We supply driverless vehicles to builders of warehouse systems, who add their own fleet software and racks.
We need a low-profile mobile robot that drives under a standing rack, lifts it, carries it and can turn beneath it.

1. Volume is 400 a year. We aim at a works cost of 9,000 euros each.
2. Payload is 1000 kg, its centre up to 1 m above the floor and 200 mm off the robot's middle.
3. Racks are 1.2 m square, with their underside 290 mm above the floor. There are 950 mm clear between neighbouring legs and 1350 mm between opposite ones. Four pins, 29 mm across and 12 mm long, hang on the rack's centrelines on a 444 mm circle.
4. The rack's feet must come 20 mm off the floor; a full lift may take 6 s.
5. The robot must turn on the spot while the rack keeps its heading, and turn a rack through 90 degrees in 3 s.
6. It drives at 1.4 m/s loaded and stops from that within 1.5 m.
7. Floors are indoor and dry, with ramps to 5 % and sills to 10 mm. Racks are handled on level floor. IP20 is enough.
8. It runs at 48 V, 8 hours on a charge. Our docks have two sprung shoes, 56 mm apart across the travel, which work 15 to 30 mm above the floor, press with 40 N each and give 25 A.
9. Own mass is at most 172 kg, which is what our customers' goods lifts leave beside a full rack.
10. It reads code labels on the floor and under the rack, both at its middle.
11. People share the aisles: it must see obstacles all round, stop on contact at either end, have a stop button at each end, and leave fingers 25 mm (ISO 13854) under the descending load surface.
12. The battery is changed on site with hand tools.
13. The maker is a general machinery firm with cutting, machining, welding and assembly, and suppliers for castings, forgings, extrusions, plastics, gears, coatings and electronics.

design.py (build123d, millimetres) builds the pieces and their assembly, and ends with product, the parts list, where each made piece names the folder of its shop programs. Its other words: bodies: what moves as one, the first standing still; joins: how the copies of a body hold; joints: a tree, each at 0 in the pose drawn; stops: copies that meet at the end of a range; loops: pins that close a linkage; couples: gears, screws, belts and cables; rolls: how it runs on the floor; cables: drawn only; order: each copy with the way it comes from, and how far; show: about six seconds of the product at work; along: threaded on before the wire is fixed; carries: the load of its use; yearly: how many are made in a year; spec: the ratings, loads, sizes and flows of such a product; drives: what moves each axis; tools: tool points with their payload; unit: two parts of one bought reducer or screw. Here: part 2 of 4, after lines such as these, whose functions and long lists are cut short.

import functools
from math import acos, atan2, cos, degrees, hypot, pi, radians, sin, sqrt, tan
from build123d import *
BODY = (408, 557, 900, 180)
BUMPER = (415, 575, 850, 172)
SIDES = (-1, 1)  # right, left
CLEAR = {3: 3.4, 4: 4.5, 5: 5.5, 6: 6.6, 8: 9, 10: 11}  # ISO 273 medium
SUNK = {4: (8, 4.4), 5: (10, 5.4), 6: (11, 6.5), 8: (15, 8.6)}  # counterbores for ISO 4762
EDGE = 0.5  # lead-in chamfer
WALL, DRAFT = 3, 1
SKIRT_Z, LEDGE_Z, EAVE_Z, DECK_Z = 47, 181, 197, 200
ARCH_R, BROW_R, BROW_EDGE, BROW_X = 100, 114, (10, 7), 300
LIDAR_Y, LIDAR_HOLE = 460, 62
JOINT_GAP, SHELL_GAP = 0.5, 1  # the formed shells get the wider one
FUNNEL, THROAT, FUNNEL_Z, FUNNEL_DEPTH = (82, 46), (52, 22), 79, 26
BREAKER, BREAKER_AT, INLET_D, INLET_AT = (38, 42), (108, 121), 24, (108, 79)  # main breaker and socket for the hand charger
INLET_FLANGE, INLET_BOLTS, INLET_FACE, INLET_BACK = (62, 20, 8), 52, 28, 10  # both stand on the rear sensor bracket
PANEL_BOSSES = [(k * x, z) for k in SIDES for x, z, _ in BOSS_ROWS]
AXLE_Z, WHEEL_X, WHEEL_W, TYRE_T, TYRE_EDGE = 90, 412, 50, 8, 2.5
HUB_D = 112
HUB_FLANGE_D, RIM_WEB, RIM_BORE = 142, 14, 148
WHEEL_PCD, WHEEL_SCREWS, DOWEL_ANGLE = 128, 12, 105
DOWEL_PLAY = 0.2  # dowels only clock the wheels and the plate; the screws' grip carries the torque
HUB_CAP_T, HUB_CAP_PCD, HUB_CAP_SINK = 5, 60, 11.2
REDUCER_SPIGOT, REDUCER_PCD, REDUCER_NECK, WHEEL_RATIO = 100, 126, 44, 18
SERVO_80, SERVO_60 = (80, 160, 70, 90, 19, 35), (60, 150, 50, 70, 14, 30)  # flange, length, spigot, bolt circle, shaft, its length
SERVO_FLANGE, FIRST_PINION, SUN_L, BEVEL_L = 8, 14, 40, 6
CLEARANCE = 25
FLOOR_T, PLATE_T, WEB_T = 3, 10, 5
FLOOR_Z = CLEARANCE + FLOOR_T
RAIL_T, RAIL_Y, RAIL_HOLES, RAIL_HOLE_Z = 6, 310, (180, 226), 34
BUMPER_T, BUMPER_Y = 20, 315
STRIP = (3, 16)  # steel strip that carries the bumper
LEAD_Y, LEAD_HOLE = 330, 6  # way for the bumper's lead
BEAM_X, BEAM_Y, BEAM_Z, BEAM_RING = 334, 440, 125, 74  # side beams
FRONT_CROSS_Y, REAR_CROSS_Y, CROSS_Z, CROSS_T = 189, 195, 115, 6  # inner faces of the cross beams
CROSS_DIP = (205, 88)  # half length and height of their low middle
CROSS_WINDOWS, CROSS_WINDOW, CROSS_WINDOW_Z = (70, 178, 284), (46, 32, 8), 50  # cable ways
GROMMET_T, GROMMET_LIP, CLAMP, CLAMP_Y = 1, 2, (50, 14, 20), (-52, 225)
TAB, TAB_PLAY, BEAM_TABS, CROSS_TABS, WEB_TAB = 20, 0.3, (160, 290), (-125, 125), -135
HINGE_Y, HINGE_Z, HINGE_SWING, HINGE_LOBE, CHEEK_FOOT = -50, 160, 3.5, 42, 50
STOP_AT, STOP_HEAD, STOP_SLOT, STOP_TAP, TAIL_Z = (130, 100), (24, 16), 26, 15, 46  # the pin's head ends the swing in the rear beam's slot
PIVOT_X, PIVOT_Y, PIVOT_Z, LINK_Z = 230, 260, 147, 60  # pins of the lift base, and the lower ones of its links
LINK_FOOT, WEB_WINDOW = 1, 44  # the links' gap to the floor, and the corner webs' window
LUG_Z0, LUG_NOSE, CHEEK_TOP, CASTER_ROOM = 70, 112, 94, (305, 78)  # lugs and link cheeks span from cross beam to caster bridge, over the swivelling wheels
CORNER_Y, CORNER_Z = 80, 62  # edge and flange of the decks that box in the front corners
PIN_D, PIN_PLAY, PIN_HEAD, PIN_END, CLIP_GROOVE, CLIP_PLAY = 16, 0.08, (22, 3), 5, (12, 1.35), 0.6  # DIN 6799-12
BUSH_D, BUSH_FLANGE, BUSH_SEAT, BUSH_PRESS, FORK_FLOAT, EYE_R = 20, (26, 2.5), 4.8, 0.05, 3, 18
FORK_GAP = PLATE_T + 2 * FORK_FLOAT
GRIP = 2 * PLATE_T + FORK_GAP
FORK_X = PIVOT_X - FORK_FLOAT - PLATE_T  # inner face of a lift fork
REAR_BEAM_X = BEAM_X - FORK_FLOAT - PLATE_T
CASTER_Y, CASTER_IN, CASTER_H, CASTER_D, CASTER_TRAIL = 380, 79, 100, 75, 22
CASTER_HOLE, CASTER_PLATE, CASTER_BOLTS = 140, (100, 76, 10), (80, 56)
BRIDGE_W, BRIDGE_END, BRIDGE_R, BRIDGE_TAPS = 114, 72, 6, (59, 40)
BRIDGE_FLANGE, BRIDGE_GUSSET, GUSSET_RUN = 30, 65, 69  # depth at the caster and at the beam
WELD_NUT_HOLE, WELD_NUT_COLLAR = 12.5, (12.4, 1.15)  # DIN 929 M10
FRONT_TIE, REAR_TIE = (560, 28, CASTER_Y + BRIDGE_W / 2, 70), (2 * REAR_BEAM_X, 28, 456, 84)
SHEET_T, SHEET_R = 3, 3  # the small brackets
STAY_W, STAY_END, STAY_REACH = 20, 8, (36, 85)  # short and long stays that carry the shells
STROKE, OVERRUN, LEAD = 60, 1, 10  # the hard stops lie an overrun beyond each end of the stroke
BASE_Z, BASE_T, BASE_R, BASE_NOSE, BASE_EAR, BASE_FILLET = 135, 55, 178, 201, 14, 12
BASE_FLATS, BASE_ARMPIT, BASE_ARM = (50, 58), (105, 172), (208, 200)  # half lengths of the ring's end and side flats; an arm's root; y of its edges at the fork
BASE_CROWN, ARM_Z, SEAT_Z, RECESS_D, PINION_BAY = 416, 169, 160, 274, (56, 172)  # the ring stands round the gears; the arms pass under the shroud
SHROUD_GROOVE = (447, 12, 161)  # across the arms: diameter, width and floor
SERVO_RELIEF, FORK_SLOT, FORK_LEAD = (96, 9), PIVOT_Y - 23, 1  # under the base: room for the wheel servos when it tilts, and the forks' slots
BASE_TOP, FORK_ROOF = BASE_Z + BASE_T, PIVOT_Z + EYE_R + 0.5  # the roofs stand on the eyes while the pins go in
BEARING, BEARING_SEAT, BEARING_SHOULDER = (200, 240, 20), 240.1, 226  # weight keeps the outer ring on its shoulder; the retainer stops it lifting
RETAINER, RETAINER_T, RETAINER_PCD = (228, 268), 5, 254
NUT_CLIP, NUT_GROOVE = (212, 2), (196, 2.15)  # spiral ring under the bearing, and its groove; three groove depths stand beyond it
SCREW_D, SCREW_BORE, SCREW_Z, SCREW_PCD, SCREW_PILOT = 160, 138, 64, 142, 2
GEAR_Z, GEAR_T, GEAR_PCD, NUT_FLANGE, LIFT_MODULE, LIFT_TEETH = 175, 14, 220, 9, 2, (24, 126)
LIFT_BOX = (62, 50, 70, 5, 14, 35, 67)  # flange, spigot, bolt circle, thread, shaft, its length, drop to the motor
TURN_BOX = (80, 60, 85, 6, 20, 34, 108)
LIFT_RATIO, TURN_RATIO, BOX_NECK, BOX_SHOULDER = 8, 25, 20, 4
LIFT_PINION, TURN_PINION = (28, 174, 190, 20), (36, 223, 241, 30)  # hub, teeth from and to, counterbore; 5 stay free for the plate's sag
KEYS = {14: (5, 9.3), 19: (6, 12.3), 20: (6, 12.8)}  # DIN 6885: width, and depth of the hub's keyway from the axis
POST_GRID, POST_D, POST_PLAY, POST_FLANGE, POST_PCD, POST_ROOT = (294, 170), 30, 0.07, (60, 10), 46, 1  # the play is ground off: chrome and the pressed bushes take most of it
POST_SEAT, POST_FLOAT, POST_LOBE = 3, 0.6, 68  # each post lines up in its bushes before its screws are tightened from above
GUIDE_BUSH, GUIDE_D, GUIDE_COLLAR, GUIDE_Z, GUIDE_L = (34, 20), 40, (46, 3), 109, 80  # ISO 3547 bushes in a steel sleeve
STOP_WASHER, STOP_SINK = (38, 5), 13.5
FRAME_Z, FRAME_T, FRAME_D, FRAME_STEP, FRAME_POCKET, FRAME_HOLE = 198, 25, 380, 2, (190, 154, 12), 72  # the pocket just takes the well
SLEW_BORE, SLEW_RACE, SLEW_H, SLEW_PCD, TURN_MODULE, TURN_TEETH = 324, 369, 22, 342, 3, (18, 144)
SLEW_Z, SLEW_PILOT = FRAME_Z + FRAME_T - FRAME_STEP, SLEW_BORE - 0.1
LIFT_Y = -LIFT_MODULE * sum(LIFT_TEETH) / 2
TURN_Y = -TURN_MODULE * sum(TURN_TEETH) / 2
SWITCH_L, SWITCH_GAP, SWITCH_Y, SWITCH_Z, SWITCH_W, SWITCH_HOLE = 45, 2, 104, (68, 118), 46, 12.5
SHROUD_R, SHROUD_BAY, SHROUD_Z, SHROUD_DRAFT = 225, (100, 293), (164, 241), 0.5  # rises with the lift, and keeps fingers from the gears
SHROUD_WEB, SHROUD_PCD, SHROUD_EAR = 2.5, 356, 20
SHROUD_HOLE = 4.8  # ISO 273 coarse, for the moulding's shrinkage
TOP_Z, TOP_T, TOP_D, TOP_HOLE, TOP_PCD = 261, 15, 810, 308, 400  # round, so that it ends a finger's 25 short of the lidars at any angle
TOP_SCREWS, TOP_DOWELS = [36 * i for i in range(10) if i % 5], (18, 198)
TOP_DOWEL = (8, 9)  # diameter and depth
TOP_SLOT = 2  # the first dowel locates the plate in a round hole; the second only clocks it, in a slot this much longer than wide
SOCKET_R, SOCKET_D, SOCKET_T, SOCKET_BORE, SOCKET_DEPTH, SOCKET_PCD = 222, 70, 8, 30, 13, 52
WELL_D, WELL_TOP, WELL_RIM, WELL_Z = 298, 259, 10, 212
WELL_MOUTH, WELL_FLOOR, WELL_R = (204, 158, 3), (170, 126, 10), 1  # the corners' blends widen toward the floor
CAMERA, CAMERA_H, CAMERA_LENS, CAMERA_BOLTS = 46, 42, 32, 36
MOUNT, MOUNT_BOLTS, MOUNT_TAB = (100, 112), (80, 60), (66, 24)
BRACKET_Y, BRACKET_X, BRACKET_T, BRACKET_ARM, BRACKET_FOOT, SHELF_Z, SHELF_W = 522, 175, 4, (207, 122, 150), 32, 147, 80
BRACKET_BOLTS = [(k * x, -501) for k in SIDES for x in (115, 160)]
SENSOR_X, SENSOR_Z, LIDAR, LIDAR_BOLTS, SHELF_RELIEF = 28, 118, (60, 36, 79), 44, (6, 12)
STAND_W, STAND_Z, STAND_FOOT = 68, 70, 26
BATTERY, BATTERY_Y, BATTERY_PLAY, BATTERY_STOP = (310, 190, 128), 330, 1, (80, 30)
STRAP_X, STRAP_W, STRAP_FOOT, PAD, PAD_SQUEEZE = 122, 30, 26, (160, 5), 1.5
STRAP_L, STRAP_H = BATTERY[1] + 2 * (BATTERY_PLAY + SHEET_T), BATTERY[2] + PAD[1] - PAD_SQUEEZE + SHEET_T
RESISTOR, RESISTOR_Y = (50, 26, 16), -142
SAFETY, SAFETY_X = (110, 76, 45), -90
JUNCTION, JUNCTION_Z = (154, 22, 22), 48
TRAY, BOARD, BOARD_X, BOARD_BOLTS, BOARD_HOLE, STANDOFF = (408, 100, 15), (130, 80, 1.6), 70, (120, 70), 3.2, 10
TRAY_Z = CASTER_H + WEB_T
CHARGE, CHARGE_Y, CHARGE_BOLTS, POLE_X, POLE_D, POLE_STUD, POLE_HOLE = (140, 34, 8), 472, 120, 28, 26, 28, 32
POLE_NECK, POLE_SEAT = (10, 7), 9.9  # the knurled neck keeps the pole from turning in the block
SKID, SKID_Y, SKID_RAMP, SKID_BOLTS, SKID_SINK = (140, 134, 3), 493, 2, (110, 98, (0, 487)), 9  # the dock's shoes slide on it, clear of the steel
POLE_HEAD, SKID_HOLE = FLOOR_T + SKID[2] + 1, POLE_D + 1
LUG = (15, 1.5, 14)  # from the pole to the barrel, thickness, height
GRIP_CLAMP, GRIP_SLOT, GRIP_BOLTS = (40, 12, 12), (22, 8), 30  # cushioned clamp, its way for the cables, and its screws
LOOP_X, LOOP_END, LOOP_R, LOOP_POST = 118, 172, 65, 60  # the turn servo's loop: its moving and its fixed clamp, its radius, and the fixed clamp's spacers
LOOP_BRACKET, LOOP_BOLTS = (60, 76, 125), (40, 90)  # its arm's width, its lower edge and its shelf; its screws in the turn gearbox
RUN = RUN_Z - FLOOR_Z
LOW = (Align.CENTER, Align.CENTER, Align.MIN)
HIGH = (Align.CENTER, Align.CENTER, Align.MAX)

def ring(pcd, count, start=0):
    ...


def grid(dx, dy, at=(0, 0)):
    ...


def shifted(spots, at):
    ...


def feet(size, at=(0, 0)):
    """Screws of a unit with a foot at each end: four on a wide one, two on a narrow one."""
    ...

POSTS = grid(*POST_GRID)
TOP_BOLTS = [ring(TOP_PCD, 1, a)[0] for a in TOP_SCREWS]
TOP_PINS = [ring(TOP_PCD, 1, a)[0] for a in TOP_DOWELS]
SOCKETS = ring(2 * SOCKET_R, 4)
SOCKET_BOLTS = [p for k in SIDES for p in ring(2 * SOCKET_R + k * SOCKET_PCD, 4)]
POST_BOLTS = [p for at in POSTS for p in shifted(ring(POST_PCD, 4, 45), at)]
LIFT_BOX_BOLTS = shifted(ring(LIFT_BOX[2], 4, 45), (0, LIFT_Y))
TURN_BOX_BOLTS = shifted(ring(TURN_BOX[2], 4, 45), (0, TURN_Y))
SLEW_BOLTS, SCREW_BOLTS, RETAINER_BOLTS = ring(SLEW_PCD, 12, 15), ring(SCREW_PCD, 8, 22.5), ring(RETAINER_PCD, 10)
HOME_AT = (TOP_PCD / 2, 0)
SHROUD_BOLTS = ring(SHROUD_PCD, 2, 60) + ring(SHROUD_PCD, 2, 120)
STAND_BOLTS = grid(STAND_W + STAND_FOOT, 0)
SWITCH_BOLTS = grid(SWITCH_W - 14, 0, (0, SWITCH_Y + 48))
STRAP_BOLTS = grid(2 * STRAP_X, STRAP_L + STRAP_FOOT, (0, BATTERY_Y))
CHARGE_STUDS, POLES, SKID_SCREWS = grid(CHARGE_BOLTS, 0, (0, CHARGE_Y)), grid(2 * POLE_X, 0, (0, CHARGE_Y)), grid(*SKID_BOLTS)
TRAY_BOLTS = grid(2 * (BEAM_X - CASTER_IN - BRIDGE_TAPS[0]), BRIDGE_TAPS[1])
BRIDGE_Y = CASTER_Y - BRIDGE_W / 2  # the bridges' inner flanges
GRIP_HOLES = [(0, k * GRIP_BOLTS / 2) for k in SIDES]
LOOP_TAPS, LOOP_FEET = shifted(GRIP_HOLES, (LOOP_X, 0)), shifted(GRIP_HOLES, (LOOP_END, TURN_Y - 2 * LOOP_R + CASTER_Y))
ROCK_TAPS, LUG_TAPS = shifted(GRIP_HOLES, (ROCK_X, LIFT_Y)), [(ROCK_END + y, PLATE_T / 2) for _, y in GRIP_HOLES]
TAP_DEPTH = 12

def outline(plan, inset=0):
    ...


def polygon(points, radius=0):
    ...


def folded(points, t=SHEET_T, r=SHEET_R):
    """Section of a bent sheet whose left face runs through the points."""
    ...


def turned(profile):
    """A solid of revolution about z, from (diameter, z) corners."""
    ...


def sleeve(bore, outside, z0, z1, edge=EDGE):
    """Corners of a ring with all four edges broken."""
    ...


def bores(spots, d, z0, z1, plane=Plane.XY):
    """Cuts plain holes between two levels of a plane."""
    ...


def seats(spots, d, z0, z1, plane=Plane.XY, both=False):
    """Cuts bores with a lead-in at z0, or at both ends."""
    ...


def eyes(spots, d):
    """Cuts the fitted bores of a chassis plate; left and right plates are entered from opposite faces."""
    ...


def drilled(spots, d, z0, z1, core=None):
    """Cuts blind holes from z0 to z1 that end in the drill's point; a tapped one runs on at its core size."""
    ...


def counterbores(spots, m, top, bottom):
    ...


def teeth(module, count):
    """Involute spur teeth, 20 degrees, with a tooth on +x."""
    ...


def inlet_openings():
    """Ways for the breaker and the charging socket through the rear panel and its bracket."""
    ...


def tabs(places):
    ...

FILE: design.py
def cross_beam(beam_x):
    with BuildPart() as p:
        with BuildSketch() as s:
            half = [(beam_x, FLOOR_Z), (beam_x, CROSS_Z), (CROSS_DIP[0], CROSS_Z), (CROSS_DIP[0] + CROSS_DIP[1] - CROSS_Z, CROSS_DIP[1])]
            Polygon(*half, *[(-x, z) for x, z in half[::-1]], align=None)
            fillet([v for v in s.vertices() if abs(v.X) < beam_x], 10)
            chamfer(s.vertices().group_by(Axis.Y)[0], 8)  # clears the beams' welds
            tabs(CROSS_TABS)
            with Locations(*[(k * x, CROSS_WINDOW_Z) for k in SIDES for x in CROSS_WINDOWS]):
                RectangleRounded(*CROSS_WINDOW, mode=Mode.SUBTRACT)
        extrude(amount=CROSS_T)
    return p.part


def make_front_cross_beam():
    return cross_beam(BEAM_X)


def make_rear_cross_beam():
    return cross_beam(REAR_BEAM_X)


def make_hinge_cheek():
    """It stands on the corner deck and leans over the reducer's screws."""
    heel, neck, nose = -CORNER_Y - BRIDGE_R - WEB_T, HINGE_Y - 12, HINGE_Y + EYE_R
    with BuildPart() as p:
        with BuildSketch() as s:
            Polygon((heel - CHEEK_FOOT, CROSS_Z), (heel, CROSS_Z), (neck, HINGE_Z - EYE_R), (nose, HINGE_Z - EYE_R), (nose, HINGE_Z + EYE_R),
                    (neck, HINGE_Z + EYE_R), (heel - CHEEK_FOOT, CROSS_Z + 8), align=None)
            fillet([v for v in s.vertices() if v.Y > BEAM_Z], 14)
        extrude(amount=PLATE_T)
        eyes([(HINGE_Y, HINGE_Z)], PIN_D)
    return p.part


CORNER_W = BEAM_X - PIVOT_X - WEB_T
RESISTOR_TAPS = [(0, RESISTOR_Y + y) for y, _ in feet(RESISTOR)]


def make_corner_deck():
    """With floor, web, cross beam and side beam it makes a box that takes the wheel's and the lift's moments."""
    with BuildPart() as p:
        extrude(Plane.YZ * folded([(-FRONT_CROSS_Y, CROSS_Z), (-CORNER_Y, CROSS_Z), (-CORNER_Y, CORNER_Z)], WEB_T, BRIDGE_R), amount=CORNER_W / 2, both=True)
        bores(RESISTOR_TAPS, 5, CROSS_Z - WEB_T, CROSS_Z)
    return p.part


def make_corner_web():
    """It stands in line with the lift lug, behind the cross beam."""
    with BuildPart() as p:
        with BuildSketch():
            Polygon((-FRONT_CROSS_Y, FLOOR_Z), (-CORNER_Y, FLOOR_Z), (-CORNER_Y, CROSS_Z), (-FRONT_CROSS_Y, CROSS_Z), align=None)
            with Locations((WEB_TAB, (FLOOR_Z + CROSS_Z) / 2)):
                Circle(WEB_WINDOW / 2, mode=Mode.SUBTRACT)
            tabs([WEB_TAB])
        extrude(amount=WEB_T)
    return p.part


def make_link_cheek():
    """It is welded on the fork's outside only, clear of the link."""
    beam, bridge, (room_y, room_z) = REAR_CROSS_Y + CROSS_T, BRIDGE_Y, CASTER_ROOM
    with BuildPart() as p:
        with BuildSketch():
            Polygon((beam, LINK_Z - EYE_R + 8), (PIVOT_Y - EYE_R - 10, FLOOR_Z), (PIVOT_Y + EYE_R, FLOOR_Z), (room_y, room_z), (bridge, room_z),
                    (bridge, CHEEK_TOP), (beam, CHEEK_TOP), align=None)
            tabs([PIVOT_Y])
        extrude(amount=PLATE_T)
        eyes([(PIVOT_Y, LINK_Z)], PIN_D)
    return p.part


def make_lift_lug():
    """The flat of its nose takes a cable clamp."""
    beam, bridge, (room_y, room_z) = -FRONT_CROSS_Y - CROSS_T, -BRIDGE_Y, CASTER_ROOM
    ahead, behind, neck = -PIVOT_Y - EYE_R, EYE_R - PIVOT_Y, BASE_Z - 3
    with BuildPart() as p:
        with BuildSketch() as s:
            Polygon((bridge, room_z), (-room_y, room_z), (ahead, LUG_Z0), (beam, LUG_Z0), (beam, CROSS_Z), (behind + EYE_R, CROSS_Z), (behind, neck),
                    (behind, PIVOT_Z), (ahead, PIVOT_Z), (ahead, LUG_NOSE), (bridge, LUG_NOSE), align=None)
            fillet(s.vertices().sort_by_distance((ahead, LUG_NOSE, 0))[0], 2.5)
            with Locations((-PIVOT_Y, PIVOT_Z)):
                Circle(EYE_R)
        extrude(amount=PLATE_T)
        eyes([(-PIVOT_Y, PIVOT_Z)], BUSH_D)
        drilled([Plane.XZ * Pos(spot) for spot in LUG_TAPS], 4, -LUG_NOSE, TAP_DEPTH - LUG_NOSE, 3.3)
    return p.part


def make_swing_link():
    """Its foot meets the floor, so that it stands upright until the lift is pinned to it."""
    with BuildPart() as p:
        with BuildSketch() as s:
            with Locations((0, FLOOR_Z + LINK_FOOT)):
                Rectangle(2 * EYE_R, PIVOT_Z - FLOOR_Z - LINK_FOOT, align=(Align.CENTER, Align.MIN))
            fillet(s.vertices().group_by(Axis.Y)[0], 2)
            with Locations((0, PIVOT_Z)):
                Circle(EYE_R)
        extrude(amount=PLATE_T)
        eyes([(0, LINK_Z), (0, PIVOT_Z)], BUSH_D)
    return p.part


BRIDGE_HOLES = grid(0, BRIDGE_TAPS[1], (-BRIDGE_TAPS[0], 0))[:2]


def make_caster_bridge():
    shallow, deep = TRAY_Z - BRIDGE_FLANGE, TRAY_Z - BRIDGE_GUSSET
    with BuildPart() as p:
        extrude(Plane.YZ * folded([(-BRIDGE_W / 2, deep), (-BRIDGE_W / 2, TRAY_Z), (BRIDGE_W / 2, TRAY_Z), (BRIDGE_W / 2, deep)], WEB_T, BRIDGE_R),
                amount=CASTER_IN, both=True)
        with BuildSketch(Plane.XZ):  # the flanges deepen toward the beam, clear of the swivelling wheels
            add(polygon([(-BRIDGE_END, TRAY_Z), (-BRIDGE_END, shallow), (CASTER_IN - GUSSET_RUN, shallow), (CASTER_IN - WEB_T, deep), (CASTER_IN, deep),
                         (CASTER_IN, TRAY_Z)]))
        extrude(amount=BRIDGE_W, both=True, mode=Mode.INTERSECT)
        bores(grid(*CASTER_BOLTS), WELD_NUT_HOLE, CASTER_H, TRAY_Z)
        bores([(0, 0)], 40, CASTER_H, TRAY_Z)  # the swivel's grease nipple
        bores(BRIDGE_HOLES, 5, CASTER_H, TRAY_Z)
    return p.part


def tie(size):
    length, depth, _, low = size
    with BuildPart() as p:
        with BuildSketch(), Locations((0, low)):
            Rectangle(length, depth, align=(Align.CENTER, Align.MIN))
        extrude(amount=CROSS_T)
    return p.part


def make_front_tie():
    return tie(FRONT_TIE)


def make_rear_tie():
    return tie(REAR_TIE)


def stay(reach):
    top = DECK_Z - WALL
    with BuildPart() as p:
        extrude(Plane.XZ * folded([(-reach - STAY_END, top), (WEB_T / 2, top), (WEB_T / 2, BEAM_Z)], WEB_T, BRIDGE_R), amount=STAY_W / 2, both=True)
        bores([(-reach, 0)], 5, top - WEB_T, top)
    return p.part


def make_short_stay():
    return stay(STAY_REACH[0])


def make_long_stay():
    return stay(STAY_REACH[1])


def make_battery_stop():
    length, height = BATTERY_STOP
    with BuildPart() as p:
        with BuildSketch() as s:
            with Locations((0, FLOOR_Z)):
                Rectangle(length, height, align=(Align.CENTER, Align.MIN))
            fillet(s.vertices().group_by(Axis.Y)[-1], 10)
            tabs([0])
        extrude(amount=WEB_T)
    return p.part


def make_bumper_strip():
    with BuildPart() as p:
        with BuildSketch(Plane.XY.offset(FLOOR_Z)):
            add(outline(BUMPER, BUMPER_T))
            add(outline(BUMPER, BUMPER_T + STRIP[0]), mode=Mode.SUBTRACT)
        extrude(amount=STRIP[1])
        split(bisect_by=Plane.XZ.offset(RAIL_Y))
        bores([(-LEAD_Y, FLOOR_Z + STRIP[1] / 2)], LEAD_HOLE, 0, BODY[0], Plane.YZ)
    return p.part


def rail(holes):
    with BuildPart() as p:
        with BuildSketch():
            Polygon((0, CLEARANCE), (RAIL_Y, CLEARANCE), (RAIL_Y, SKIRT_Z - SHELL_GAP), (0, SKIRT_Z - SHELL_GAP), align=None)
            with Locations((0, AXLE_Z)):
                Circle(ARCH_R, mode=Mode.SUBTRACT)
        extrude(amount=RAIL_T)
        if holes:
            bores([(y, RAIL_HOLE_Z) for y in holes], 10, 0, RAIL_T)
    return p.part


def make_front_rail():
    return rail(RAIL_HOLES)


def make_rear_rail():
    return rail(())


def make_pivot_pin():
    d, (head, head_t), (groove, groove_w), length = PIN_D - PIN_PLAY, PIN_HEAD, CLIP_GROOVE, GRIP + PIN_END
    with BuildPart() as p:
        add(turned([(0, head_t), (head - 2 * EDGE, head_t), (head, head_t - EDGE), (head, 0), (d, 0), (d, 2 - length), (d - 3, -length), (0, -length)]))
        with BuildSketch(Plane.XY.offset(-GRIP - CLIP_PLAY)):
            Circle(PIN_D)
            Circle(groove / 2, mode=Mode.SUBTRACT)
        extrude(amount=-groove_w, mode=Mode.SUBTRACT)
    return p.part


def make_stop_pin():
    """A screw draws its shoulder against the front beam."""
    d, (head, head_t), length = PIN_D - PIN_PLAY, STOP_HEAD, PLATE_T - 1
    with BuildPart() as p:
        add(turned([(0, head_t), (head - 2 * EDGE, head_t), (head, head_t - EDGE), (head, 0), (d, 0), (d, 1 - length), (d - 2, -length), (0, -length)]))
        drilled([(0, 0)], 8, -length, STOP_TAP - length, 6.8)
    return p.part


def make_pivot_bush():
    """The flange's chamfer leads it into the fork."""
    d, (flange, t) = BUSH_D + BUSH_PRESS, BUSH_FLANGE
    with BuildPart() as p:
        add(turned([(PIN_D, EDGE - t), (PIN_D + 2 * EDGE, -t), (flange - 3, -t), (flange, 1.5 - t), (flange, 0), (d, 0), (d, BUSH_SEAT - EDGE),
                    (d - 2 * EDGE, BUSH_SEAT), (PIN_D + 2 * EDGE, BUSH_SEAT), (PIN_D, BUSH_SEAT - EDGE)]))
    return p.part


def make_plain_bush():
    with BuildPart() as p:
        add(turned(sleeve(PIN_D, BUSH_D + BUSH_PRESS, 0, PLATE_T)))
    return p.part


# ---------------------------------------------------------------- wheels; z runs outward from the wheel's face
RIM_D = 2 * (AXLE_Z - TYRE_T)
WHEEL_BOLTS, WHEEL_PINS, HUB_CAP_BOLTS = ring(WHEEL_PCD, WHEEL_SCREWS), ring(WHEEL_PCD, 2, DOWEL_ANGLE), ring(HUB_CAP_PCD, 3, 30)


def make_wheel_rim():
    with BuildPart() as p:
        add(turned([(HUB_D, -EDGE), (HUB_D + 2 * EDGE, 0), (RIM_D, 0), (RIM_D, -WHEEL_W), (RIM_BORE + 2, -WHEEL_W), (RIM_BORE, 1 - WHEEL_W),
                    (RIM_BORE, -RIM_WEB), (HUB_D + 2 * EDGE, -RIM_WEB), (HUB_D, EDGE - RIM_WEB)]))
        counterbores(WHEEL_BOLTS, 6, 0, -RIM_WEB)
        bores(WHEEL_PINS, 6 + DOWEL_PLAY, -RIM_WEB, 0)
    return p.part


def make_tyre():
    with BuildPart() as p:
        with Locations((0, 0, -WHEEL_W)):
            Cylinder(AXLE_Z, WHEEL_W, align=LOW)
        fillet(p.edges().filter_by(GeomType.CIRCLE), TYRE_EDGE)
        bores([(0, 0)], RIM_D, -WHEEL_W, 0)
    return p.part


def make_hub_cap():
    d = HUB_D - 0.3
    with BuildPart() as p:
        add(turned([(0, 0), (d - 2, 0), (d, -1), (d, -HUB_CAP_T), (0, -HUB_CAP_T)]))
        with Locations(*HUB_CAP_BOLTS):
            CounterSinkHole(CLEAR[5] / 2, HUB_CAP_SINK / 2, counter_sink_angle=90)  # ISO 10642 M5
    return p.part


# ---------------------------------------------------------------- lift and turntable
def base_outline():
    x0, x1, end, (tip, side) = FORK_X, FORK_X + GRIP, PIVOT_Y + BASE_EAR, BASE_FLATS
    arm = [(BASE_R, side), (x1, BASE_ARM[1]), (x1, end), (x0, end), (x0, BASE_ARM[0]), BASE_ARMPIT]
    half = [(tip, -BASE_NOSE), *[(x, -y) for x, y in arm[::-1]], *arm, (tip, BASE_NOSE)]
    with BuildSketch() as s:
        add(polygon(half + [(-x, y) for x, y in half[::-1]]))
        fillet([v for v in s.vertices() if abs(v.X) < x0 - 1 or abs(v.Y) < end - 1], BASE_FILLET)
    return s.sketch


def fork_slots(grow=0):
    """The slots of the four forks, run out past the ears."""
    with BuildSketch() as s:
        with Locations(*grid(2 * FORK_X + GRIP, 2 * PIVOT_Y)):
            SlotCenterToCenter(2 * (PIVOT_Y - FORK_SLOT), FORK_GAP + 2 * grow, rotation=90)
    return s.sketch


def servo_reliefs():
    with BuildSketch() as s:
        with Locations(*grid(RECESS_D + 60, 0)):
            RectangleRounded(60, SERVO_RELIEF[0], BASE_FILLET)
    return s.sketch


def make_lift_base():
    with BuildPart() as p:
        extrude(Pos(0, 0, BASE_Z) * base_outline(), amount=BASE_T)
        with BuildSketch(Plane.XY.offset(ARM_Z)):
            Circle(BASE_CROWN)
            Circle(BASE_CROWN / 2, mode=Mode.SUBTRACT)
        extrude(amount=BASE_T, mode=Mode.SUBTRACT)
        with BuildSketch(Plane.XY.offset(SHROUD_GROOVE[2])):
            Circle((SHROUD_GROOVE[0] + SHROUD_GROOVE[1]) / 2)
            Circle((SHROUD_GROOVE[0] - SHROUD_GROOVE[1]) / 2, mode=Mode.SUBTRACT)
        extrude(amount=BASE_T, mode=Mode.SUBTRACT)
        extrude(Pos(0, 0, BASE_Z) * servo_reliefs(), amount=SERVO_RELIEF[1], mode=Mode.SUBTRACT)
        extrude(Pos(0, 0, BASE_Z) * fork_slots(), amount=FORK_ROOF - BASE_Z, mode=Mode.SUBTRACT)
        extrude(Pos(0, 0, BASE_Z) * fork_slots(FORK_LEAD), amount=FORK_LEAD, taper=45, mode=Mode.SUBTRACT)
        bores([(0, 0)], RECESS_D, SEAT_Z, BASE_TOP)
        bores([(0, 0)], BEARING_SHOULDER, BASE_Z, SEAT_Z)
        seats([(0, 0)], BEARING_SEAT, SEAT_Z, SEAT_Z - BEARING[2])
        seats(POSTS, GUIDE_D, BASE_Z, BASE_TOP)
        seats([(0, LIFT_Y)], LIFT_BOX[1], BASE_Z, BASE_TOP)
        bores([(0, LIFT_Y)], *PINION_BAY, BASE_TOP)
        bores(LIFT_BOX_BOLTS, CLEAR[5], BASE_Z, SEAT_Z)
        bores(LIFT_BOX_BOLTS, SUNK[5][0], SEAT_Z - SUNK[5][1], BASE_TOP)
        drilled(RETAINER_BOLTS, 5, SEAT_Z, SEAT_Z - TAP_DEPTH, 4.2)
        drilled(SWITCH_BOLTS, 5, BASE_Z, BASE_Z + TAP_DEPTH, 4.2)
        drilled(ROCK_TAPS, 4, BASE_Z, BASE_Z + TAP_DEPTH, 3.3)
        for k in SIDES:
            seats(grid(2 * PIVOT_Y, 0, (0, PIVOT_Z)), PIN_D, k * (FORK_X + GRIP), k * FORK_X, Plane.YZ)
    return p.part


def flat_ring(size, t, spots=(), d=0):
    with BuildPart() as p:
        with BuildSketch():
            Circle(size[1] / 2)
            Circle(size[0] / 2, mode=Mode.SUBTRACT)
        extrude(amount=t)
        if spots:
            bores(spots, d, 0, t)
    return p.part


def make_bearing_retainer():
    return flat_ring(RETAINER, RETAINER_T, RETAINER_BOLTS, CLEAR[5])


def make_stop_washer():
    d, t = STOP_WASHER
    with BuildPart() as p:
        Cylinder(d / 2, t, align=LOW)
        with Locations((0, 0, t)):
            CounterSinkHole(CLEAR[6] / 2, STOP_SINK / 2, counter_sink_angle=90)  # ISO 10642 M6
    return p.part


def make_nut_gear():
    with BuildPart() as p:
        extrude(teeth(LIFT_MODULE, LIFT_TEETH[1]), amount=GEAR_T)
        add(turned([(0, 0), (BEARING[0] + 2 * EDGE, 0), (BEARING[0], EDGE), (BEARING[0], GEAR_T - EDGE), (BEARING[0] + 2 * EDGE, GEAR_T), (0, GEAR_T)]),
            mode=Mode.SUBTRACT)
        bores(ring(GEAR_PCD, 8), CLEAR[6], 0, GEAR_T)
    return p.part


def pinion_levels(size, box, face_z):
    """Hub's end, teeth from and to, and the counterbore's floor, measured from the gearbox's face."""
    return BOX_SHOULDER, size[1] - face_z, size[2] - face_z, box[5] + 1


def pinion(size, box, face_z, module, count):
    low, start, top, seat = pinion_levels(size, box, face_z)
    shaft, hub = box[4], size[0]
    with BuildPart() as p:
        extrude(Pos(0, 0, start) * teeth(module, count), amount=top - start)
        add(turned([(0, low), (hub - 2 * EDGE, low), (hub, low + EDGE), (hub, start), (0, start)]))
        add(turned([(0, low), (shaft + 2 * EDGE, low), (shaft, low + EDGE), (shaft, seat), (size[3], seat), (size[3], top), (0, top)]), mode=Mode.SUBTRACT)
        Box(KEYS[shaft][1], KEYS[shaft][0], seat, align=(Align.MIN, Align.CENTER, Align.MIN), mode=Mode.SUBTRACT)
    return p.part


def make_lift_pinion():
    return pinion(LIFT_PINION, LIFT_BOX, BASE_Z, LIFT_MODULE, LIFT_TEETH[0])


def make_turn_pinion():
    return pinion(TURN_PINION, TURN_BOX, FRAME_Z, TURN_MODULE, TURN_TEETH[0])


def make_guide_sleeve():
    """Pressed into the base from below, up to its collar; z = 0 is the base's underside."""
    d, bore, (collar, t), low = GUIDE_D + BUSH_PRESS, GUIDE_BUSH[0], GUIDE_COLLAR, GUIDE_Z - BASE_Z
    top = low + GUIDE_L
    with BuildPart() as p:
        add(turned([(bore, low + EDGE), (bore + 2 * EDGE, low), (GUIDE_D, low), (GUIDE_D, -t), (collar, -t), (collar, 0), (d, 0), (d, top - 2), (d - 2 * EDGE, top),
                    (bore + 2 * EDGE, top), (bore, top - EDGE)]))
    return p.part


POST_Z = GUIDE_Z - STROKE - OVERRUN
POST_L, POST_TAP = FRAME_Z + POST_SEAT - POST_Z, 18

def make_guide_post():
    d, (flange, t) = POST_D - POST_PLAY, POST_FLANGE
    with BuildPart() as p:
        add(turned([(0, 0), (d - 2, 0), (d, 2), (d, POST_L - t), (flange, POST_L - t), (flange, POST_L - EDGE), (flange - 2 * EDGE, POST_L), (0, POST_L)]))
        fillet(p.edges().filter_by(GeomType.CIRCLE).filter_by_position(Axis.Z, POST_L - t, POST_L - t).sort_by(SortBy.RADIUS)[0], POST_ROOT)
        drilled([(0, 0)], 6, 0, POST_TAP, 5)
        bores(ring(POST_PCD, 4, 45), 6, POST_L - t, POST_L)
    return p.part


def frame_outline():
    with BuildSketch() as s:
        Circle(FRAME_D / 2)
        with Locations((0, TURN_Y + 30)):
            RectangleRounded(TURN_BOX[0] + 10, TURN_BOX[0] + 70, 12)
        with Locations((HOME_AT[0] - 15, 0)):
            SlotCenterToCenter(30, 32)
        RectangleRounded(POST_GRID[0] + POST_LOBE, POST_GRID[1] + POST_LOBE, 24)
        fillet([v for v in s.vertices() if abs(hypot(v.X, v.Y) - FRAME_D / 2) < 0.01 and abs(v.Y) > 1], 9)
    return s.sketch


def make_lift_frame():
    top = FRAME_Z + FRAME_T
    with BuildPart() as p:
        extrude(Pos(0, 0, FRAME_Z) * frame_outline(), amount=FRAME_T - FRAME_STEP)
        with Locations((0, 0, SLEW_Z)):
            Cylinder(SLEW_PILOT / 2, FRAME_STEP, align=LOW)
        chamfer(p.edges().group_by(Axis.Z)[-1], EDGE)
        with BuildSketch(Plane.XY.offset(WELL_Z)):
            RectangleRounded(*FRAME_POCKET)
        extrude(amount=FRAME_T, mode=Mode.SUBTRACT)
        bores([(0, 0)], FRAME_HOLE, FRAME_Z, top)
        seats([(0, 0)], SCREW_D, FRAME_Z, FRAME_Z + SCREW_PILOT)
        seats([(0, TURN_Y)], TURN_BOX[1], FRAME_Z, top)
        seats(POSTS, POST_FLANGE[0] + POST_FLOAT, FRAME_Z, FRAME_Z + POST_SEAT)
        bores(POST_BOLTS, CLEAR[6], FRAME_Z, WELL_Z)
        bores(POST_BOLTS, SUNK[6][0], WELL_Z, top)
        counterbores(SCREW_BOLTS, 6, WELL_Z, FRAME_Z)
        counterbores(TURN_BOX_BOLTS, 6, SLEW_Z, FRAME_Z)
        drilled(SLEW_BOLTS, 6, SLEW_Z, SLEW_Z - TAP_DEPTH, 5)
        drilled(SHROUD_BOLTS, 4, FRAME_Z, FRAME_Z + TAP_DEPTH, 3.3)
        bores(grid(*MOUNT_BOLTS), 4, FRAME_Z, top)
        bores([HOME_AT], 12, FRAME_Z, top)
    return p.part


def shroud_outline(inset):
    """A keyhole round the slewing gear and its pinion."""
    width, reach = SHROUD_BAY
    with BuildSketch() as s:
        Circle(SHROUD_R - inset)
        with Locations((0, inset - reach)):
            RectangleRounded(width - 2 * inset, reach, 14 - inset, align=(Align.CENTER, Align.MIN))
        fillet([v for v in s.vertices() if abs(hypot(v.X, v.Y) - SHROUD_R + inset) < 0.01 and v.Y < -1], 8 + inset)
    return s.sketch


def shroud_room(inset, z0, z1, way=1):
    """The keyhole between two heights; it narrows toward z1 by the draft, or widens if way is -1."""
    with BuildPart() as p:
        loft([Pos(0, 0, z) * shroud_outline(inset + way * abs(z - z0) * tan(radians(SHROUD_DRAFT))) for z in (z0, z1)], ruled=True)
    return p.part


def shroud_web():
    """What is open in the web: the middle between four ears, and the ways for the gearbox, the posts and the home switch."""
    with BuildSketch() as s:
        Circle(FRAME_D / 2 - 1)
        for x, y in SHROUD_BOLTS:
            SlotCenterPoint((1.1 * x, 1.1 * y), (x, y), SHROUD_EAR, mode=Mode.SUBTRACT)
        with Locations((0, TURN_Y)):
            RectangleRounded(TURN_BOX[0] + 4, TURN_BOX[0] + 4, 2)
        with Locations((HOME_AT[0] - 10, 0)):
            SlotCenterToCenter(20, 24)
        with Locations(*POSTS):
            Circle(POST_FLANGE[0] / 2 + 2)
        with Locations(*SHROUD_BOLTS):
            Circle(SHROUD_HOLE / 2)
    return s.sketch


def make_lift_shroud():
    under = FRAME_Z - SHROUD_WEB
    with BuildPart() as p:
        add([shroud_room(0, FRAME_Z, z) for z in SHROUD_Z])
        add([shroud_room(WALL, z0, z1, -1) for z0, z1 in zip((under, FRAME_Z), SHROUD_Z)], mode=Mode.SUBTRACT)
        extrude(Pos(0, 0, under) * shroud_web(), amount=SHROUD_WEB, mode=Mode.SUBTRACT)
    return p.part


def dowel_slot():
    """It points at the first dowel, and so takes up the scatter of the dowels' distance."""
    with BuildSketch() as s:
        with Locations(TOP_PINS[1]):
            SlotCenterToCenter(TOP_SLOT, TOP_DOWEL[0] + DOWEL_PLAY, rotation=TOP_DOWELS[1])
    return s.sketch


def make_top_plate():
    with BuildPart() as p:
        Cylinder(TOP_D / 2, TOP_T, align=HIGH)
        chamfer(p.edges().group_by(Axis.Z)[-1], EDGE)
        extrude(Pos(0, 0, -TOP_T) * dowel_slot(), amount=TOP_DOWEL[1], mode=Mode.SUBTRACT)
        chamfer(p.faces().sort_by(Axis.Z)[0].inner_wires()[0].edges(), EDGE)
        seats(TOP_PINS[:1], TOP_DOWEL[0] + DOWEL_PLAY, -TOP_T, TOP_DOWEL[1] - TOP_T)
        bores([(0, 0)], TOP_HOLE, -TOP_T, 0)
        counterbores(TOP_BOLTS, 8, 0, -TOP_T)
        bores(SOCKETS, SOCKET_D, -SOCKET_T, 0)
        bores(SOCKETS, SOCKET_BORE, -SOCKET_DEPTH, 0)
        bores(SOCKET_BOLTS, 4, -TOP_T, 0)
    return p.part


def make_plate_socket():
    d = SOCKET_D - 0.2
    with BuildPart() as p:
        add(turned([(SOCKET_BORE, -SOCKET_T), (d - 2 * EDGE, -SOCKET_T), (d, EDGE - SOCKET_T), (d, -1), (d - 2, 0), (SOCKET_BORE + 6, 0), (SOCKET_BORE, -3)]))
        counterbores(ring(SOCKET_PCD, 2), 4, 0, -SOCKET_T)
    return p.part


def well_pocket(wall):
    with BuildPart() as p:
        for size, z in ((WELL_FLOOR, WELL_Z + WALL - wall), (WELL_MOUTH, WELL_TOP - wall)):
            with BuildSketch(Plane.XY.offset(z)):
                RectangleRounded(size[0] + 1.4 * wall, size[1] + 1.4 * wall, size[2] + wall)
        loft(ruled=True)
        fillet(p.edges().group_by(Axis.Z)[0], WELL_R + wall)
    return p.part


def well_body(wall=0):
    """The solid under the well's upper face, or under its lower one."""
    with BuildPart() as p:
        add(turned([(0, WELL_Z - 20), (WELL_D + 2 - 2 * wall, WELL_Z - 20), (WELL_D - 2 * wall, WELL_TOP - wall), (0, WELL_TOP - wall)]))
        add(well_pocket(wall), mode=Mode.SUBTRACT)
        fillet(p.edges().group_by(Axis.Z)[-1], WELL_R)
    return p.part


def make_camera_well():
    with BuildPart() as p:
        add(well_body())
        add(well_body(WALL), mode=Mode.SUBTRACT)
        with BuildSketch(Plane.XY.offset(WELL_TOP - WELL_RIM)):
            Circle(WELL_D)
            Circle(WELL_D / 2 - 2 * WALL, mode=Mode.SUBTRACT)
        extrude(amount=-TOP_Z, mode=Mode.SUBTRACT)
        bores([(0, 0)], FRAME_HOLE, WELL_Z, WELL_Z + WALL)
        bores(grid(*MOUNT_BOLTS), CLEAR[4], WELL_Z, WELL_Z + WALL)
    return p.part


def make_camera_mount():
    (w, l), (tab_w, tab_h) = MOUNT, MOUNT_TAB
    with BuildPart() as p:
        extrude(Plane.YZ * folded([(-l / 2, SHEET_T), (l / 2 + 2, SHEET_T), (l / 2 + 2, tab_h)]), amount=w / 2, both=True)
        with BuildSketch(Plane.XZ.offset(-l)) as s:  # the grip tab, on a narrower tongue
            Polygon((-tab_w / 2, -1), (tab_w / 2, -1), (tab_w / 2, 7), (tab_w / 2 - 14, tab_h), (14 - tab_w / 2, tab_h), (-tab_w / 2, 7), align=None)
            fillet(s.vertices().group_by(Axis.Y)[-1], 8)
        extrude(amount=2 * l, mode=Mode.INTERSECT)
        with BuildSketch():
            RectangleRounded(w, l - 24, 6)
        extrude(amount=SHEET_T)
        bores([(0, 0)], CAMERA_LENS + 2, 0, SHEET_T)
        bores(grid(CAMERA_BOLTS, CAMERA_BOLTS) + grid(*MOUNT_BOLTS), CLEAR[4], 0, SHEET_T)
        bores([(0, tab_h - 7)], 6, -l, 0, Plane.XZ)
    return p.part


# ---------------------------------------------------------------- brackets and trays
SENSOR_BOLTS = [(k * SENSOR_X, z) for z in (SENSOR_Z, FUNNEL_Z) for k in SIDES]
INLET_SCREWS = grid(INLET_BOLTS, 0, BREAKER_AT) + grid(INLET_BOLTS, 0, INLET_AT)
JUNCTION_BOLTS = feet(JUNCTION, (0, JUNCTION_Z))


def make_sensor_bracket():
    arm_x, arm_low, arm_top = BRACKET_ARM
    section = [(BRACKET_FOOT - BRACKET_Y, FLOOR_Z), (-BRACKET_Y, FLOOR_Z), (-BRACKET_Y, SHELF_Z), (LIDAR[0] / 2 - LIDAR_Y, SHELF_Z)]
    with BuildPart() as p:
        extrude(Plane.YZ * folded([*section[:2], (-BRACKET_Y, arm_top)], BRACKET_T, BRACKET_T), amount=arm_x, both=True)
        Box(SHELF_W, 3 * BRACKET_Y, 3 * arm_top, mode=Mode.SUBTRACT)
        extrude(Plane.YZ * folded(section, BRACKET_T, BRACKET_T), amount=SHELF_W / 2, both=True)
        with BuildSketch(Plane.XZ.offset(BRACKET_Y)):
            notch, low = SHELF_W / 2 + SHELF_RELIEF[0], SHELF_Z - SHELF_RELIEF[1]
            half = [(BRACKET_X, 0), (BRACKET_X, arm_low), (arm_x, arm_low), (arm_x, arm_top), (notch, arm_top), (notch, low), (SHELF_W / 2, low),
                    (SHELF_W / 2, SHELF_Z + 1)]
            add(polygon(half + [(-x, z) for x, z in half[::-1]]))
            add(inlet_openings(), mode=Mode.SUBTRACT)
            with Locations((0, SENSOR_Z), (0, FUNNEL_Z)):
                Circle(10, mode=Mode.SUBTRACT)  # plugs of the sensors
            with Locations(*PANEL_BOSSES, *SENSOR_BOLTS, *INLET_SCREWS):
                Circle(CLEAR[4] / 2, mode=Mode.SUBTRACT)
            with Locations(*JUNCTION_BOLTS):
                Circle(CLEAR[5] / 2, mode=Mode.SUBTRACT)
        extrude(amount=-BRACKET_Y, mode=Mode.INTERSECT)
        bores(BRACKET_BOLTS, CLEAR[5], FLOOR_Z, FLOOR_Z + BRACKET_T)
        bores(grid(LIDAR_BOLTS, LIDAR_BOLTS, (0, -LIDAR_Y)), CLEAR[4], SHELF_Z - BRACKET_T, SHELF_Z)
    return p.part


def hat(width, height, foot):
    """Section of a bracket that stands on two feet; width and height are outside."""
    return folded([(-width / 2 - foot, SHEET_T), (-width / 2, SHEET_T), (-width / 2, height), (width / 2, height), (width / 2, SHEET_T),
                   (width / 2 + foot, SHEET_T)])


def make_camera_stand():
    top = STAND_Z - FLOOR_Z
    with BuildPart() as p:
        extrude(Plane.XZ * hat(STAND_W, top, STAND_FOOT), amount=CAMERA / 2 + 2, both=True)
        bores([(0, 0)], CAMERA_LENS + 2, top - SHEET_T, top)
        bores(grid(CAMERA_BOLTS, CAMERA_BOLTS), CLEAR[4], top - SHEET_T, top)
        bores(STAND_BOLTS, CLEAR[5], 0, SHEET_T)
    return p.part


def make_battery_strap():
    with BuildPart() as p:
        extrude(Plane.YZ * hat(STRAP_L, STRAP_H, STRAP_FOOT), amount=STRAP_W / 2, both=True)
        bores([(0, y - BATTERY_Y) for _, y in STRAP_BOLTS[:2]], CLEAR[5], 0, SHEET_T)
    return p.part


def make_switch_bracket():
    """It hangs from the lift base, so that the switches keep their gap to the screw when the base tilts."""
    with BuildPart() as p:
        extrude(Plane.YZ * folded([(SWITCH_Y, SWITCH_Z[0] - 12), (SWITCH_Y, BASE_Z), (SWITCH_BOLTS[0][1] + 10, BASE_Z)]), amount=SWITCH_W / 2, both=True)
        bores(SWITCH_BOLTS, CLEAR[5], BASE_Z - SHEET_T, BASE_Z)
        bores([(0, z) for z in SWITCH_Z], SWITCH_HOLE, -SWITCH_Y, -SWITCH_Y - SHEET_T, Plane.XZ)
    return p.part


LOOP_SCREWS = grid(LOOP_BOLTS[0], 0, (0, LOOP_BOLTS[1]))


def make_loop_bracket():
    """From the turn gearbox's front it reaches over the servo; y = 0 is the gearbox's axis."""
    (width, low, top), face = LOOP_BRACKET, -TURN_BOX[0] / 2 - SHEET_T
    start, arm, end, neck = -width / 2, LOOP_X - GRIP_CLAMP[1], LOOP_X + GRIP_CLAMP[1], 2 * LOOP_BOLTS[1] - low
    with BuildPart() as p:
        extrude(Plane.YZ * folded([(face, low), (face, top), (GRIP_CLAMP[0] / 2 + 3, top)]), amount=end, both=True)
        with BuildSketch(Plane.XZ):
            add(polygon([(start, low), (end, low), (end, top + 1), (arm, top + 1), (arm, neck + 6), (arm - 6, neck), (start, neck)]))
        extrude(amount=TURN_BOX[0], both=True, mode=Mode.INTERSECT)
        bores(LOOP_SCREWS, CLEAR[5], -face, -face - SHEET_T, Plane.XZ)
        bores(LOOP_TAPS, 4, top - SHEET_T, top)
    return p.part


SAFETY_BOLTS = feet(SAFETY, (SAFETY_X, 0))
BOARD_HOLES = grid(*BOARD_BOLTS) + grid(0, BOARD_BOLTS[1])[:2]
TRAY_STUDS = shifted(BOARD_HOLES, (BOARD_X, 0))


def make_electronics_tray():
    l, w, h = TRAY
    with BuildPart() as p:
        extrude(Plane.YZ * folded([(w / 2, h), (w / 2, 0), (-w / 2, 0), (-w / 2, h)]), amount=l / 2, both=True)
        bores(TRAY_BOLTS + SAFETY_BOLTS, CLEAR[5], 0, SHEET_T)
        bores(TRAY_STUDS, 3, 0, SHEET_T)
        bores(LOOP_FEET, 4, 0, SHEET_T)
    return p.part


def make_power_board():
    with BuildPart() as p:
        Box(*BOARD, align=LOW)
        bores(BOARD_HOLES, BOARD_HOLE, 0, BOARD[2])
    return p.part


def make_charge_block():
    with BuildPart() as p:
        with BuildSketch():
            RectangleRounded(*CHARGE[:2], 6)
        extrude(amount=CHARGE[2])
        bores(grid(2 * POLE_X, 0), POLE_SEAT, 0, CHARGE[2])
        bores(grid(CHARGE_BOLTS, 0), CLEAR[5], 0, CHARGE[2])
    return p.part


def make_charge_pole():
    neck, length = POLE_NECK
    with BuildPart() as p:
        add(turned([(0, -POLE_HEAD), (POLE_D - 2, -POLE_HEAD), (POLE_D, 1 - POLE_HEAD), (POLE_D, 0), (neck, 0), (neck, length - 1), (8, length),
                    (8, POLE_STUD - 1), (6, POLE_STUD), (0, POLE_STUD)]))
    return p.part


def make_charge_skid():
    """It lies face down under the floor; z = 0 is its back."""
    with BuildPart() as p:
        with BuildSketch():
            RectangleRounded(*SKID[:2], 10)
        extrude(amount=SKID[2])
        chamfer(p.edges().group_by(Axis.Z)[-1], SKID_RAMP)
        bores(shifted(POLES, (0, -SKID_Y)), SKID_HOLE, 0, SKID[2])
        with Locations(*[(x, y - SKID_Y, SKID[2]) for x, y in SKID_SCREWS]):
            CounterSinkHole(CLEAR[4] / 2, SKID_SINK / 2, counter_sink_angle=90)  # ISO 10642 M4
    return p.part


# ---------------------------------------------------------------- standard parts
def screw(d, length, head, key, depth):
    """A screw from the (diameter, z) corners of its head."""
    tip = min(0.12 * d, 0.6)
    with BuildPart() as p:
        add(turned([(0, -length), (d - 2 * tip, -length), (d, tip - length), *head, (0, head[-1][1])]))
        with BuildSketch(Plane.XY.offset(head[-1][1])):
            RegularPolygon(key / 2, 6, major_radius=False)
        extrude(amount=-depth, mode=Mode.SUBTRACT)
    return p.part


@functools.cache
def cap_screw(d, length):
    head, key = {3: (5.5, 2.5), 4: (7, 3), 5: (8.5, 4), 6: (10, 5), 8: (13, 6), 10: (16, 8)}[d]
    return screw(d, length, [(d, 0), (head, 0), (head, 0.9 * d), (0.9 * head, d)], key, 0.55 * d)


@functools.cache
def button_screw(d, length):
    return screw(d, length, [(d, 0), (1.9 * d, 0), (1.9 * d, 0.08 * d), (1.6 * d, 0.3 * d), (0.8 * d, 0.55 * d)], d / 2 + 0.5, 0.35 * d)


def flat_screw(d, length):
    return screw(d, length, [(d, -0.62 * d), (2.24 * d, 0)], d / 2 + 0.5, 0.4 * d)


def tapping_screw():
    return screw(4.2, 13, [(4.2, 0), (8, 0), (8, 2), (5.2, 3.5)], 2.5, 2)


def nut(d, flats, h):
    with BuildPart() as p:
        with BuildSketch():
            RegularPolygon(flats / 2, 6, major_radius=False)
            Circle(d / 2, mode=Mode.SUBTRACT)
        extrude(amount=h)
    return p.part


def weld_nut():
    with BuildPart() as p:
        add(nut(10, 17, 8))
        Cylinder(WELD_NUT_COLLAR[0] / 2, WELD_NUT_COLLAR[1], align=HIGH)
        bores([(0, 0)], 10, -WELD_NUT_COLLAR[1], 0)
    return p.part


def lock_nut():
    with BuildPart() as p:
        add(nut(5, 8, 4.7))
        add(turned([(5, 4.7), (7.5, 4.7), (6.4, 6.2), (5, 6.2)]))
    return p.part


def stud(length):
    """A self-clinching M5 stud; its head lies flush in the sheet's far face."""
    return turned([(0, 0), (5, 0), (5, length - 0.6), (3.8, length), (0, length)])


def dowel(d, length):
    return turned([(0, 0), (0.8 * d, 0), (d, 0.1 * d), (d, length - 0.1 * d), (0.8 * d, length), (0, length)])


def e_clip():
    with BuildPart() as p:
        with BuildSketch():
            Circle(11.5)
            Circle(CLIP_GROOVE[0] / 2, mode=Mode.SUBTRACT)
            Rectangle(12, 10.4, align=(Align.MIN, Align.CENTER), mode=Mode.SUBTRACT)
        extrude(amount=1.3)
    return p.part


def circlip():
    d, t = NUT_CLIP
    with BuildPart() as p:
        with BuildSketch():
            Circle(d / 2)
            Circle(NUT_GROOVE[0] / 2, mode=Mode.SUBTRACT)
            Rectangle(d, 10, align=(Align.MAX, Align.CENTER), mode=Mode.SUBTRACT)
        extrude(amount=t)
    return p.part


def spacer(d, flats, length):
    """Its stud is 2 d long, and so is its tapped hole."""
    with BuildPart() as p:
        add(nut(d, flats, length))
        Cylinder(d / 2, length - 2 * d, align=LOW)
        Cylinder(d / 2, 2 * d, align=HIGH)
    return p.part


def grommet():
    """Edging that lines a cable way; the cross beam lies between z = 0 and its thickness."""
    with BuildPart() as p:
        for grow, z, t in ((GROMMET_LIP, -GROMMET_T, GROMMET_T), (0, 0, CROSS_T), (GROMMET_LIP, CROSS_T, GROMMET_T)):
            with BuildSketch(Plane.XY.offset(z)):
                RectangleRounded(CROSS_WINDOW[0] + 2 * grow, CROSS_WINDOW[1] + 2 * grow, CROSS_WINDOW[2] + grow)
                RectangleRounded(CROSS_WINDOW[0] - 2 * GROMMET_T, CROSS_WINDOW[1] - 2 * GROMMET_T, CROSS_WINDOW[2] - GROMMET_T, mode=Mode.SUBTRACT)
            extrude(amount=t)
    return p.part


def cable_clamp():
    l, w, h = CLAMP
    with BuildPart() as p:
        Box(l, w, h, align=LOW)
        fillet(p.edges().filter_by(Axis.Y).group_by(Axis.Z)[-1], 4)
        with Locations((0, 0, RUN)):
            Box(l - 4, w, 9, mode=Mode.SUBTRACT)
    return p.part


def grip_clamp():
    """The cables pass along x."""
    l, w, h = GRIP_CLAMP
    with BuildPart() as p:
        with BuildSketch():
            RectangleRounded(w, l, 3)
        extrude(amount=h)
        with BuildSketch(Plane.YZ), Locations((0, h / 2)):
            SlotOverall(*GRIP_SLOT)
        extrude(amount=w, both=True, mode=Mode.SUBTRACT)
        bores(GRIP_HOLES, CLEAR[4], 0, h)
    return p.part


def cable_lug():
    reach, t, height = LUG
    with BuildPart() as p:
        with BuildSketch():
            SlotCenterPoint((0, -reach / 2), (0, 0), 14)
        extrude(amount=t)
        with Locations((0, -reach)):
            Cylinder(3.5, height, align=LOW)
        bores([(0, 0)], 8.4, 0, t)
    return p.part


def foam_pad():
    with BuildPart() as p:
        Box(STRAP_W, *PAD, align=HIGH)
    return p.part


# ---------------------------------------------------------------- bought drive units
def keyed_shaft(d, z0, z1, key_z0, key_z1):
    width, depth = KEYS[d]
    with BuildPart() as p:
        add(turned([(0, z0), (d - 0.02, z0), (d - 0.02, z1 - 1), (d - 2, z1), (0, z1)]))
        with Locations((0, 0, key_z0)):
            Box(depth - 0.3, width - 0.02, key_z1 - key_z0, align=(Align.MIN, Align.CENTER, Align.MIN))
    return p.part


def servo(size):
    """Flange at z = 0, shaft toward +z; brake and encoder at the tail, the two plugs on +y."""
    side, length, spigot, pcd, shaft, _ = size
    with BuildPart() as p:
        with BuildSketch():
            RectangleRounded(side, side, side / 16)
        extrude(amount=-length)
        with Locations(*[(1.08 * x, 1.08 * y, -SERVO_FLANGE) for x, y in ring(pcd, 4, 45)]):
            Box(15, 15, length, align=HIGH, mode=Mode.SUBTRACT)
        for z in (0.55 * length, 0.82 * length):  # joints of stator, brake and encoder cap
            with BuildSketch(Plane.XY.offset(-z)):
                Rectangle(side + 2, side + 2)
                Rectangle(side - 2, side - 2, mode=Mode.SUBTRACT)
            extrude(amount=1, mode=Mode.SUBTRACT)
        with Locations(*[(k * 10, side / 2, -0.7 * length) for k in SIDES]):
            Box(15, 14, 28, align=(Align.CENTER, Align.MIN, Align.CENTER))
        Cylinder(spigot / 2 - 0.02, 3, align=LOW)
        bores([(0, 0)], shaft + 0.1, -0.8 * length, 3)
        bores([(0, 0)], side / 2 + 1, -length / 2 - 1, 1 - 2 * SERVO_FLANGE)  # bore of the stator
        bores(ring(pcd, 4, 45), CLEAR[5], -SERVO_FLANGE, 0)
    return p.part


def servo_shaft(size):
    side, length, _, _, shaft, reach = size
    with BuildPart() as p:
        add(keyed_shaft(shaft, 1 - 0.8 * length, reach, 8, reach - 3))
        with Locations((0, 0, -length / 2)):
            Cylinder(side / 4, length / 2 - 2 * SERVO_FLANGE, align=LOW)  # rotor
    return p.part


def input_hub(size, pinion):
    """The keyed hub that takes a servo's shaft, with the first pinion; z = 0 is the servo's flange."""
    shaft, reach = size[4:]
    with BuildPart() as p:
        add(turned([(shaft, 5), (shaft + 12, 5), (shaft + 12, reach + 2), (FIRST_PINION, reach + 2), (FIRST_PINION, reach + 2 + pinion),
                    (0, reach + 2 + pinion), (0, reach), (shaft, reach)]))
        Box(KEYS[shaft][1], KEYS[shaft][0], reach, align=(Align.MIN, Align.CENTER, Align.MIN), mode=Mode.SUBTRACT)
    return p.part


def motor_seat(size, plane):
    """Cuts a gearbox's recess, hub room and threads for a servo whose flange lies on the plane."""
    bores([(0, 0)], size[2], 0, 4, plane)
    bores([(0, 0)], size[4] + 12.2, 0, size[5] + 2.5, plane)
    bores(ring(size[3], 4, 45), 5, 0, TAP_DEPTH, plane)


REDUCER_X = BEAM_X + PLATE_T
HUB_Z = WHEEL_X - REDUCER_X  # the wheel's face, from the reducer's flange


def wheel_reducer():
    with BuildPart() as p:
        add(turned([(0, -REDUCER_NECK), (REDUCER_SPIGOT - 2, -REDUCER_NECK), (REDUCER_SPIGOT - 0.03, 1 - REDUCER_NECK), (REDUCER_SPIGOT - 0.03, 0), (140, 0),
                    (140, 12), (96, 12), (96, 48), (0, 48)]))
        motor_seat(SERVO_80, Plane.XY.offset(-REDUCER_NECK))
        bores([(0, 0)], 20.2, -REDUCER_NECK, 48)
        bores(ring(REDUCER_PCD, 12), 6, 0, 12)
    return p.part


def reducer_hub():
    """The turning drum of the wheel reducer, from the wheel's face."""
    inner, d = 14 - HUB_Z, HUB_D - 0.04
    with BuildPart() as p:
        add(turned([(96.2, inner), (d, inner), (d, -2 * RIM_WEB), (HUB_FLANGE_D, -2 * RIM_WEB), (HUB_FLANGE_D, -RIM_WEB), (d, -RIM_WEB), (d, -HUB_CAP_T - 1),
                    (d - 2, -HUB_CAP_T), (0, -HUB_CAP_T),
                    (0, SERVO_80[5] + 3 - REDUCER_NECK - HUB_Z), (20, SERVO_80[5] + 3 - REDUCER_NECK - HUB_Z), (20, 48.5 - HUB_Z), (96.2, 48.5 - HUB_Z)]))
        bores(WHEEL_BOLTS, 6, -2 * RIM_WEB, -RIM_WEB)
        bores(WHEEL_PINS, 6, -RIM_WEB - 8, -RIM_WEB)
        bores(HUB_CAP_BOLTS, 5, -HUB_CAP_T - 10, -HUB_CAP_T)
        bores([(0, 0)], FIRST_PINION + 0.2, -2 * HUB_Z, SERVO_80[5] + 2.5 + SUN_L - REDUCER_NECK - HUB_Z)
    return p.part


def box_motor_plane(box):
    """Where the servo's flange meets a right-angle gearbox; the servo lies toward +x, its plugs up."""
    return Plane((box[0] / 2 + BOX_NECK, 0, -box[6]), x_dir=(0, -1, 0), z_dir=(-1, 0, 0))


def box_front(box):
    """The face of a gearbox that looks to -y; its middle lies level with the servo's axis."""
    return Plane.XZ.offset(box[0] / 2).shift_origin((0, -box[0] / 2, -box[6]))


def gearbox(box, side_taps=()):
    side, spigot, pcd, m, shaft, _, drop = box
    with BuildPart() as p:
        Box(side, side, 10, align=HIGH)
        Cylinder(side / 2 - 1, drop, align=HIGH)
        with Locations((0, 0, -drop)):
            Box(side, side, side - 4)
        with Locations(box_motor_plane(box)):
            Box(SERVO_60[0], SERVO_60[0], BOX_NECK + 1, align=LOW)
        Cylinder(spigot / 2 - 0.02, 3, align=LOW)
        motor_seat(SERVO_60, box_motor_plane(box))
        bores([(0, 0)], FIRST_PINION + 1, 0, side / 2 + BOX_NECK, box_motor_plane(box))
        bores([(0, 0)], shaft + 5.2, 14 - drop, 3)
        bores([(0, 0)], 2 * (side / 2 + BOX_NECK - SERVO_60[5] - 3) + 0.2, -drop - 12, 15 - drop)
        bores(ring(pcd, 4, 45), m, -10, 0)
        if side_taps:
            bores(side_taps, 5, 0, -10, box_front(box))
    return p.part


def gearbox_shaft(box):
    side, _, _, _, shaft, reach, drop = box
    bevel = 2 * (side / 2 + BOX_NECK - SERVO_60[5] - 3)
    with BuildPart() as p:
        add(keyed_shaft(shaft, 0, reach, BOX_SHOULDER + 3, reach - 3))
        add(turned([(0, -drop - 11), (bevel, -drop - 11), (bevel, 14.5 - drop), (shaft + 5, 14.5 - drop), (shaft + 5, BOX_SHOULDER), (0, BOX_SHOULDER)]))
        with BuildSketch(Plane.XY.offset(-drop)):  # track of the bevel pinion
            Circle(bevel)
            Circle(bevel / 2 + 0.9 - BEVEL_L, mode=Mode.SUBTRACT)
        extrude(amount=FIRST_PINION / 2 + 0.1, both=True, mode=Mode.SUBTRACT)
        bores([(0, 0)], 5 if shaft < 20 else 8, reach - 16, reach)
    return p.part


def bearing_ring(inner):
    bore, outside, width = BEARING
    middle = (bore + outside) / 2
    profile = sleeve(bore, middle - 4, 0, width) if inner else sleeve(middle + 4, outside, 0, width)
    with BuildPart() as p:
        add(turned(profile))
        if inner:
            add(turned([(middle - 5, 1), (middle + 3.8, 1), (middle + 3.8, width - 1), (middle - 5, width - 1)]))  # balls and seals
    return p.part


NUT_Z = SEAT_Z - BEARING[2]
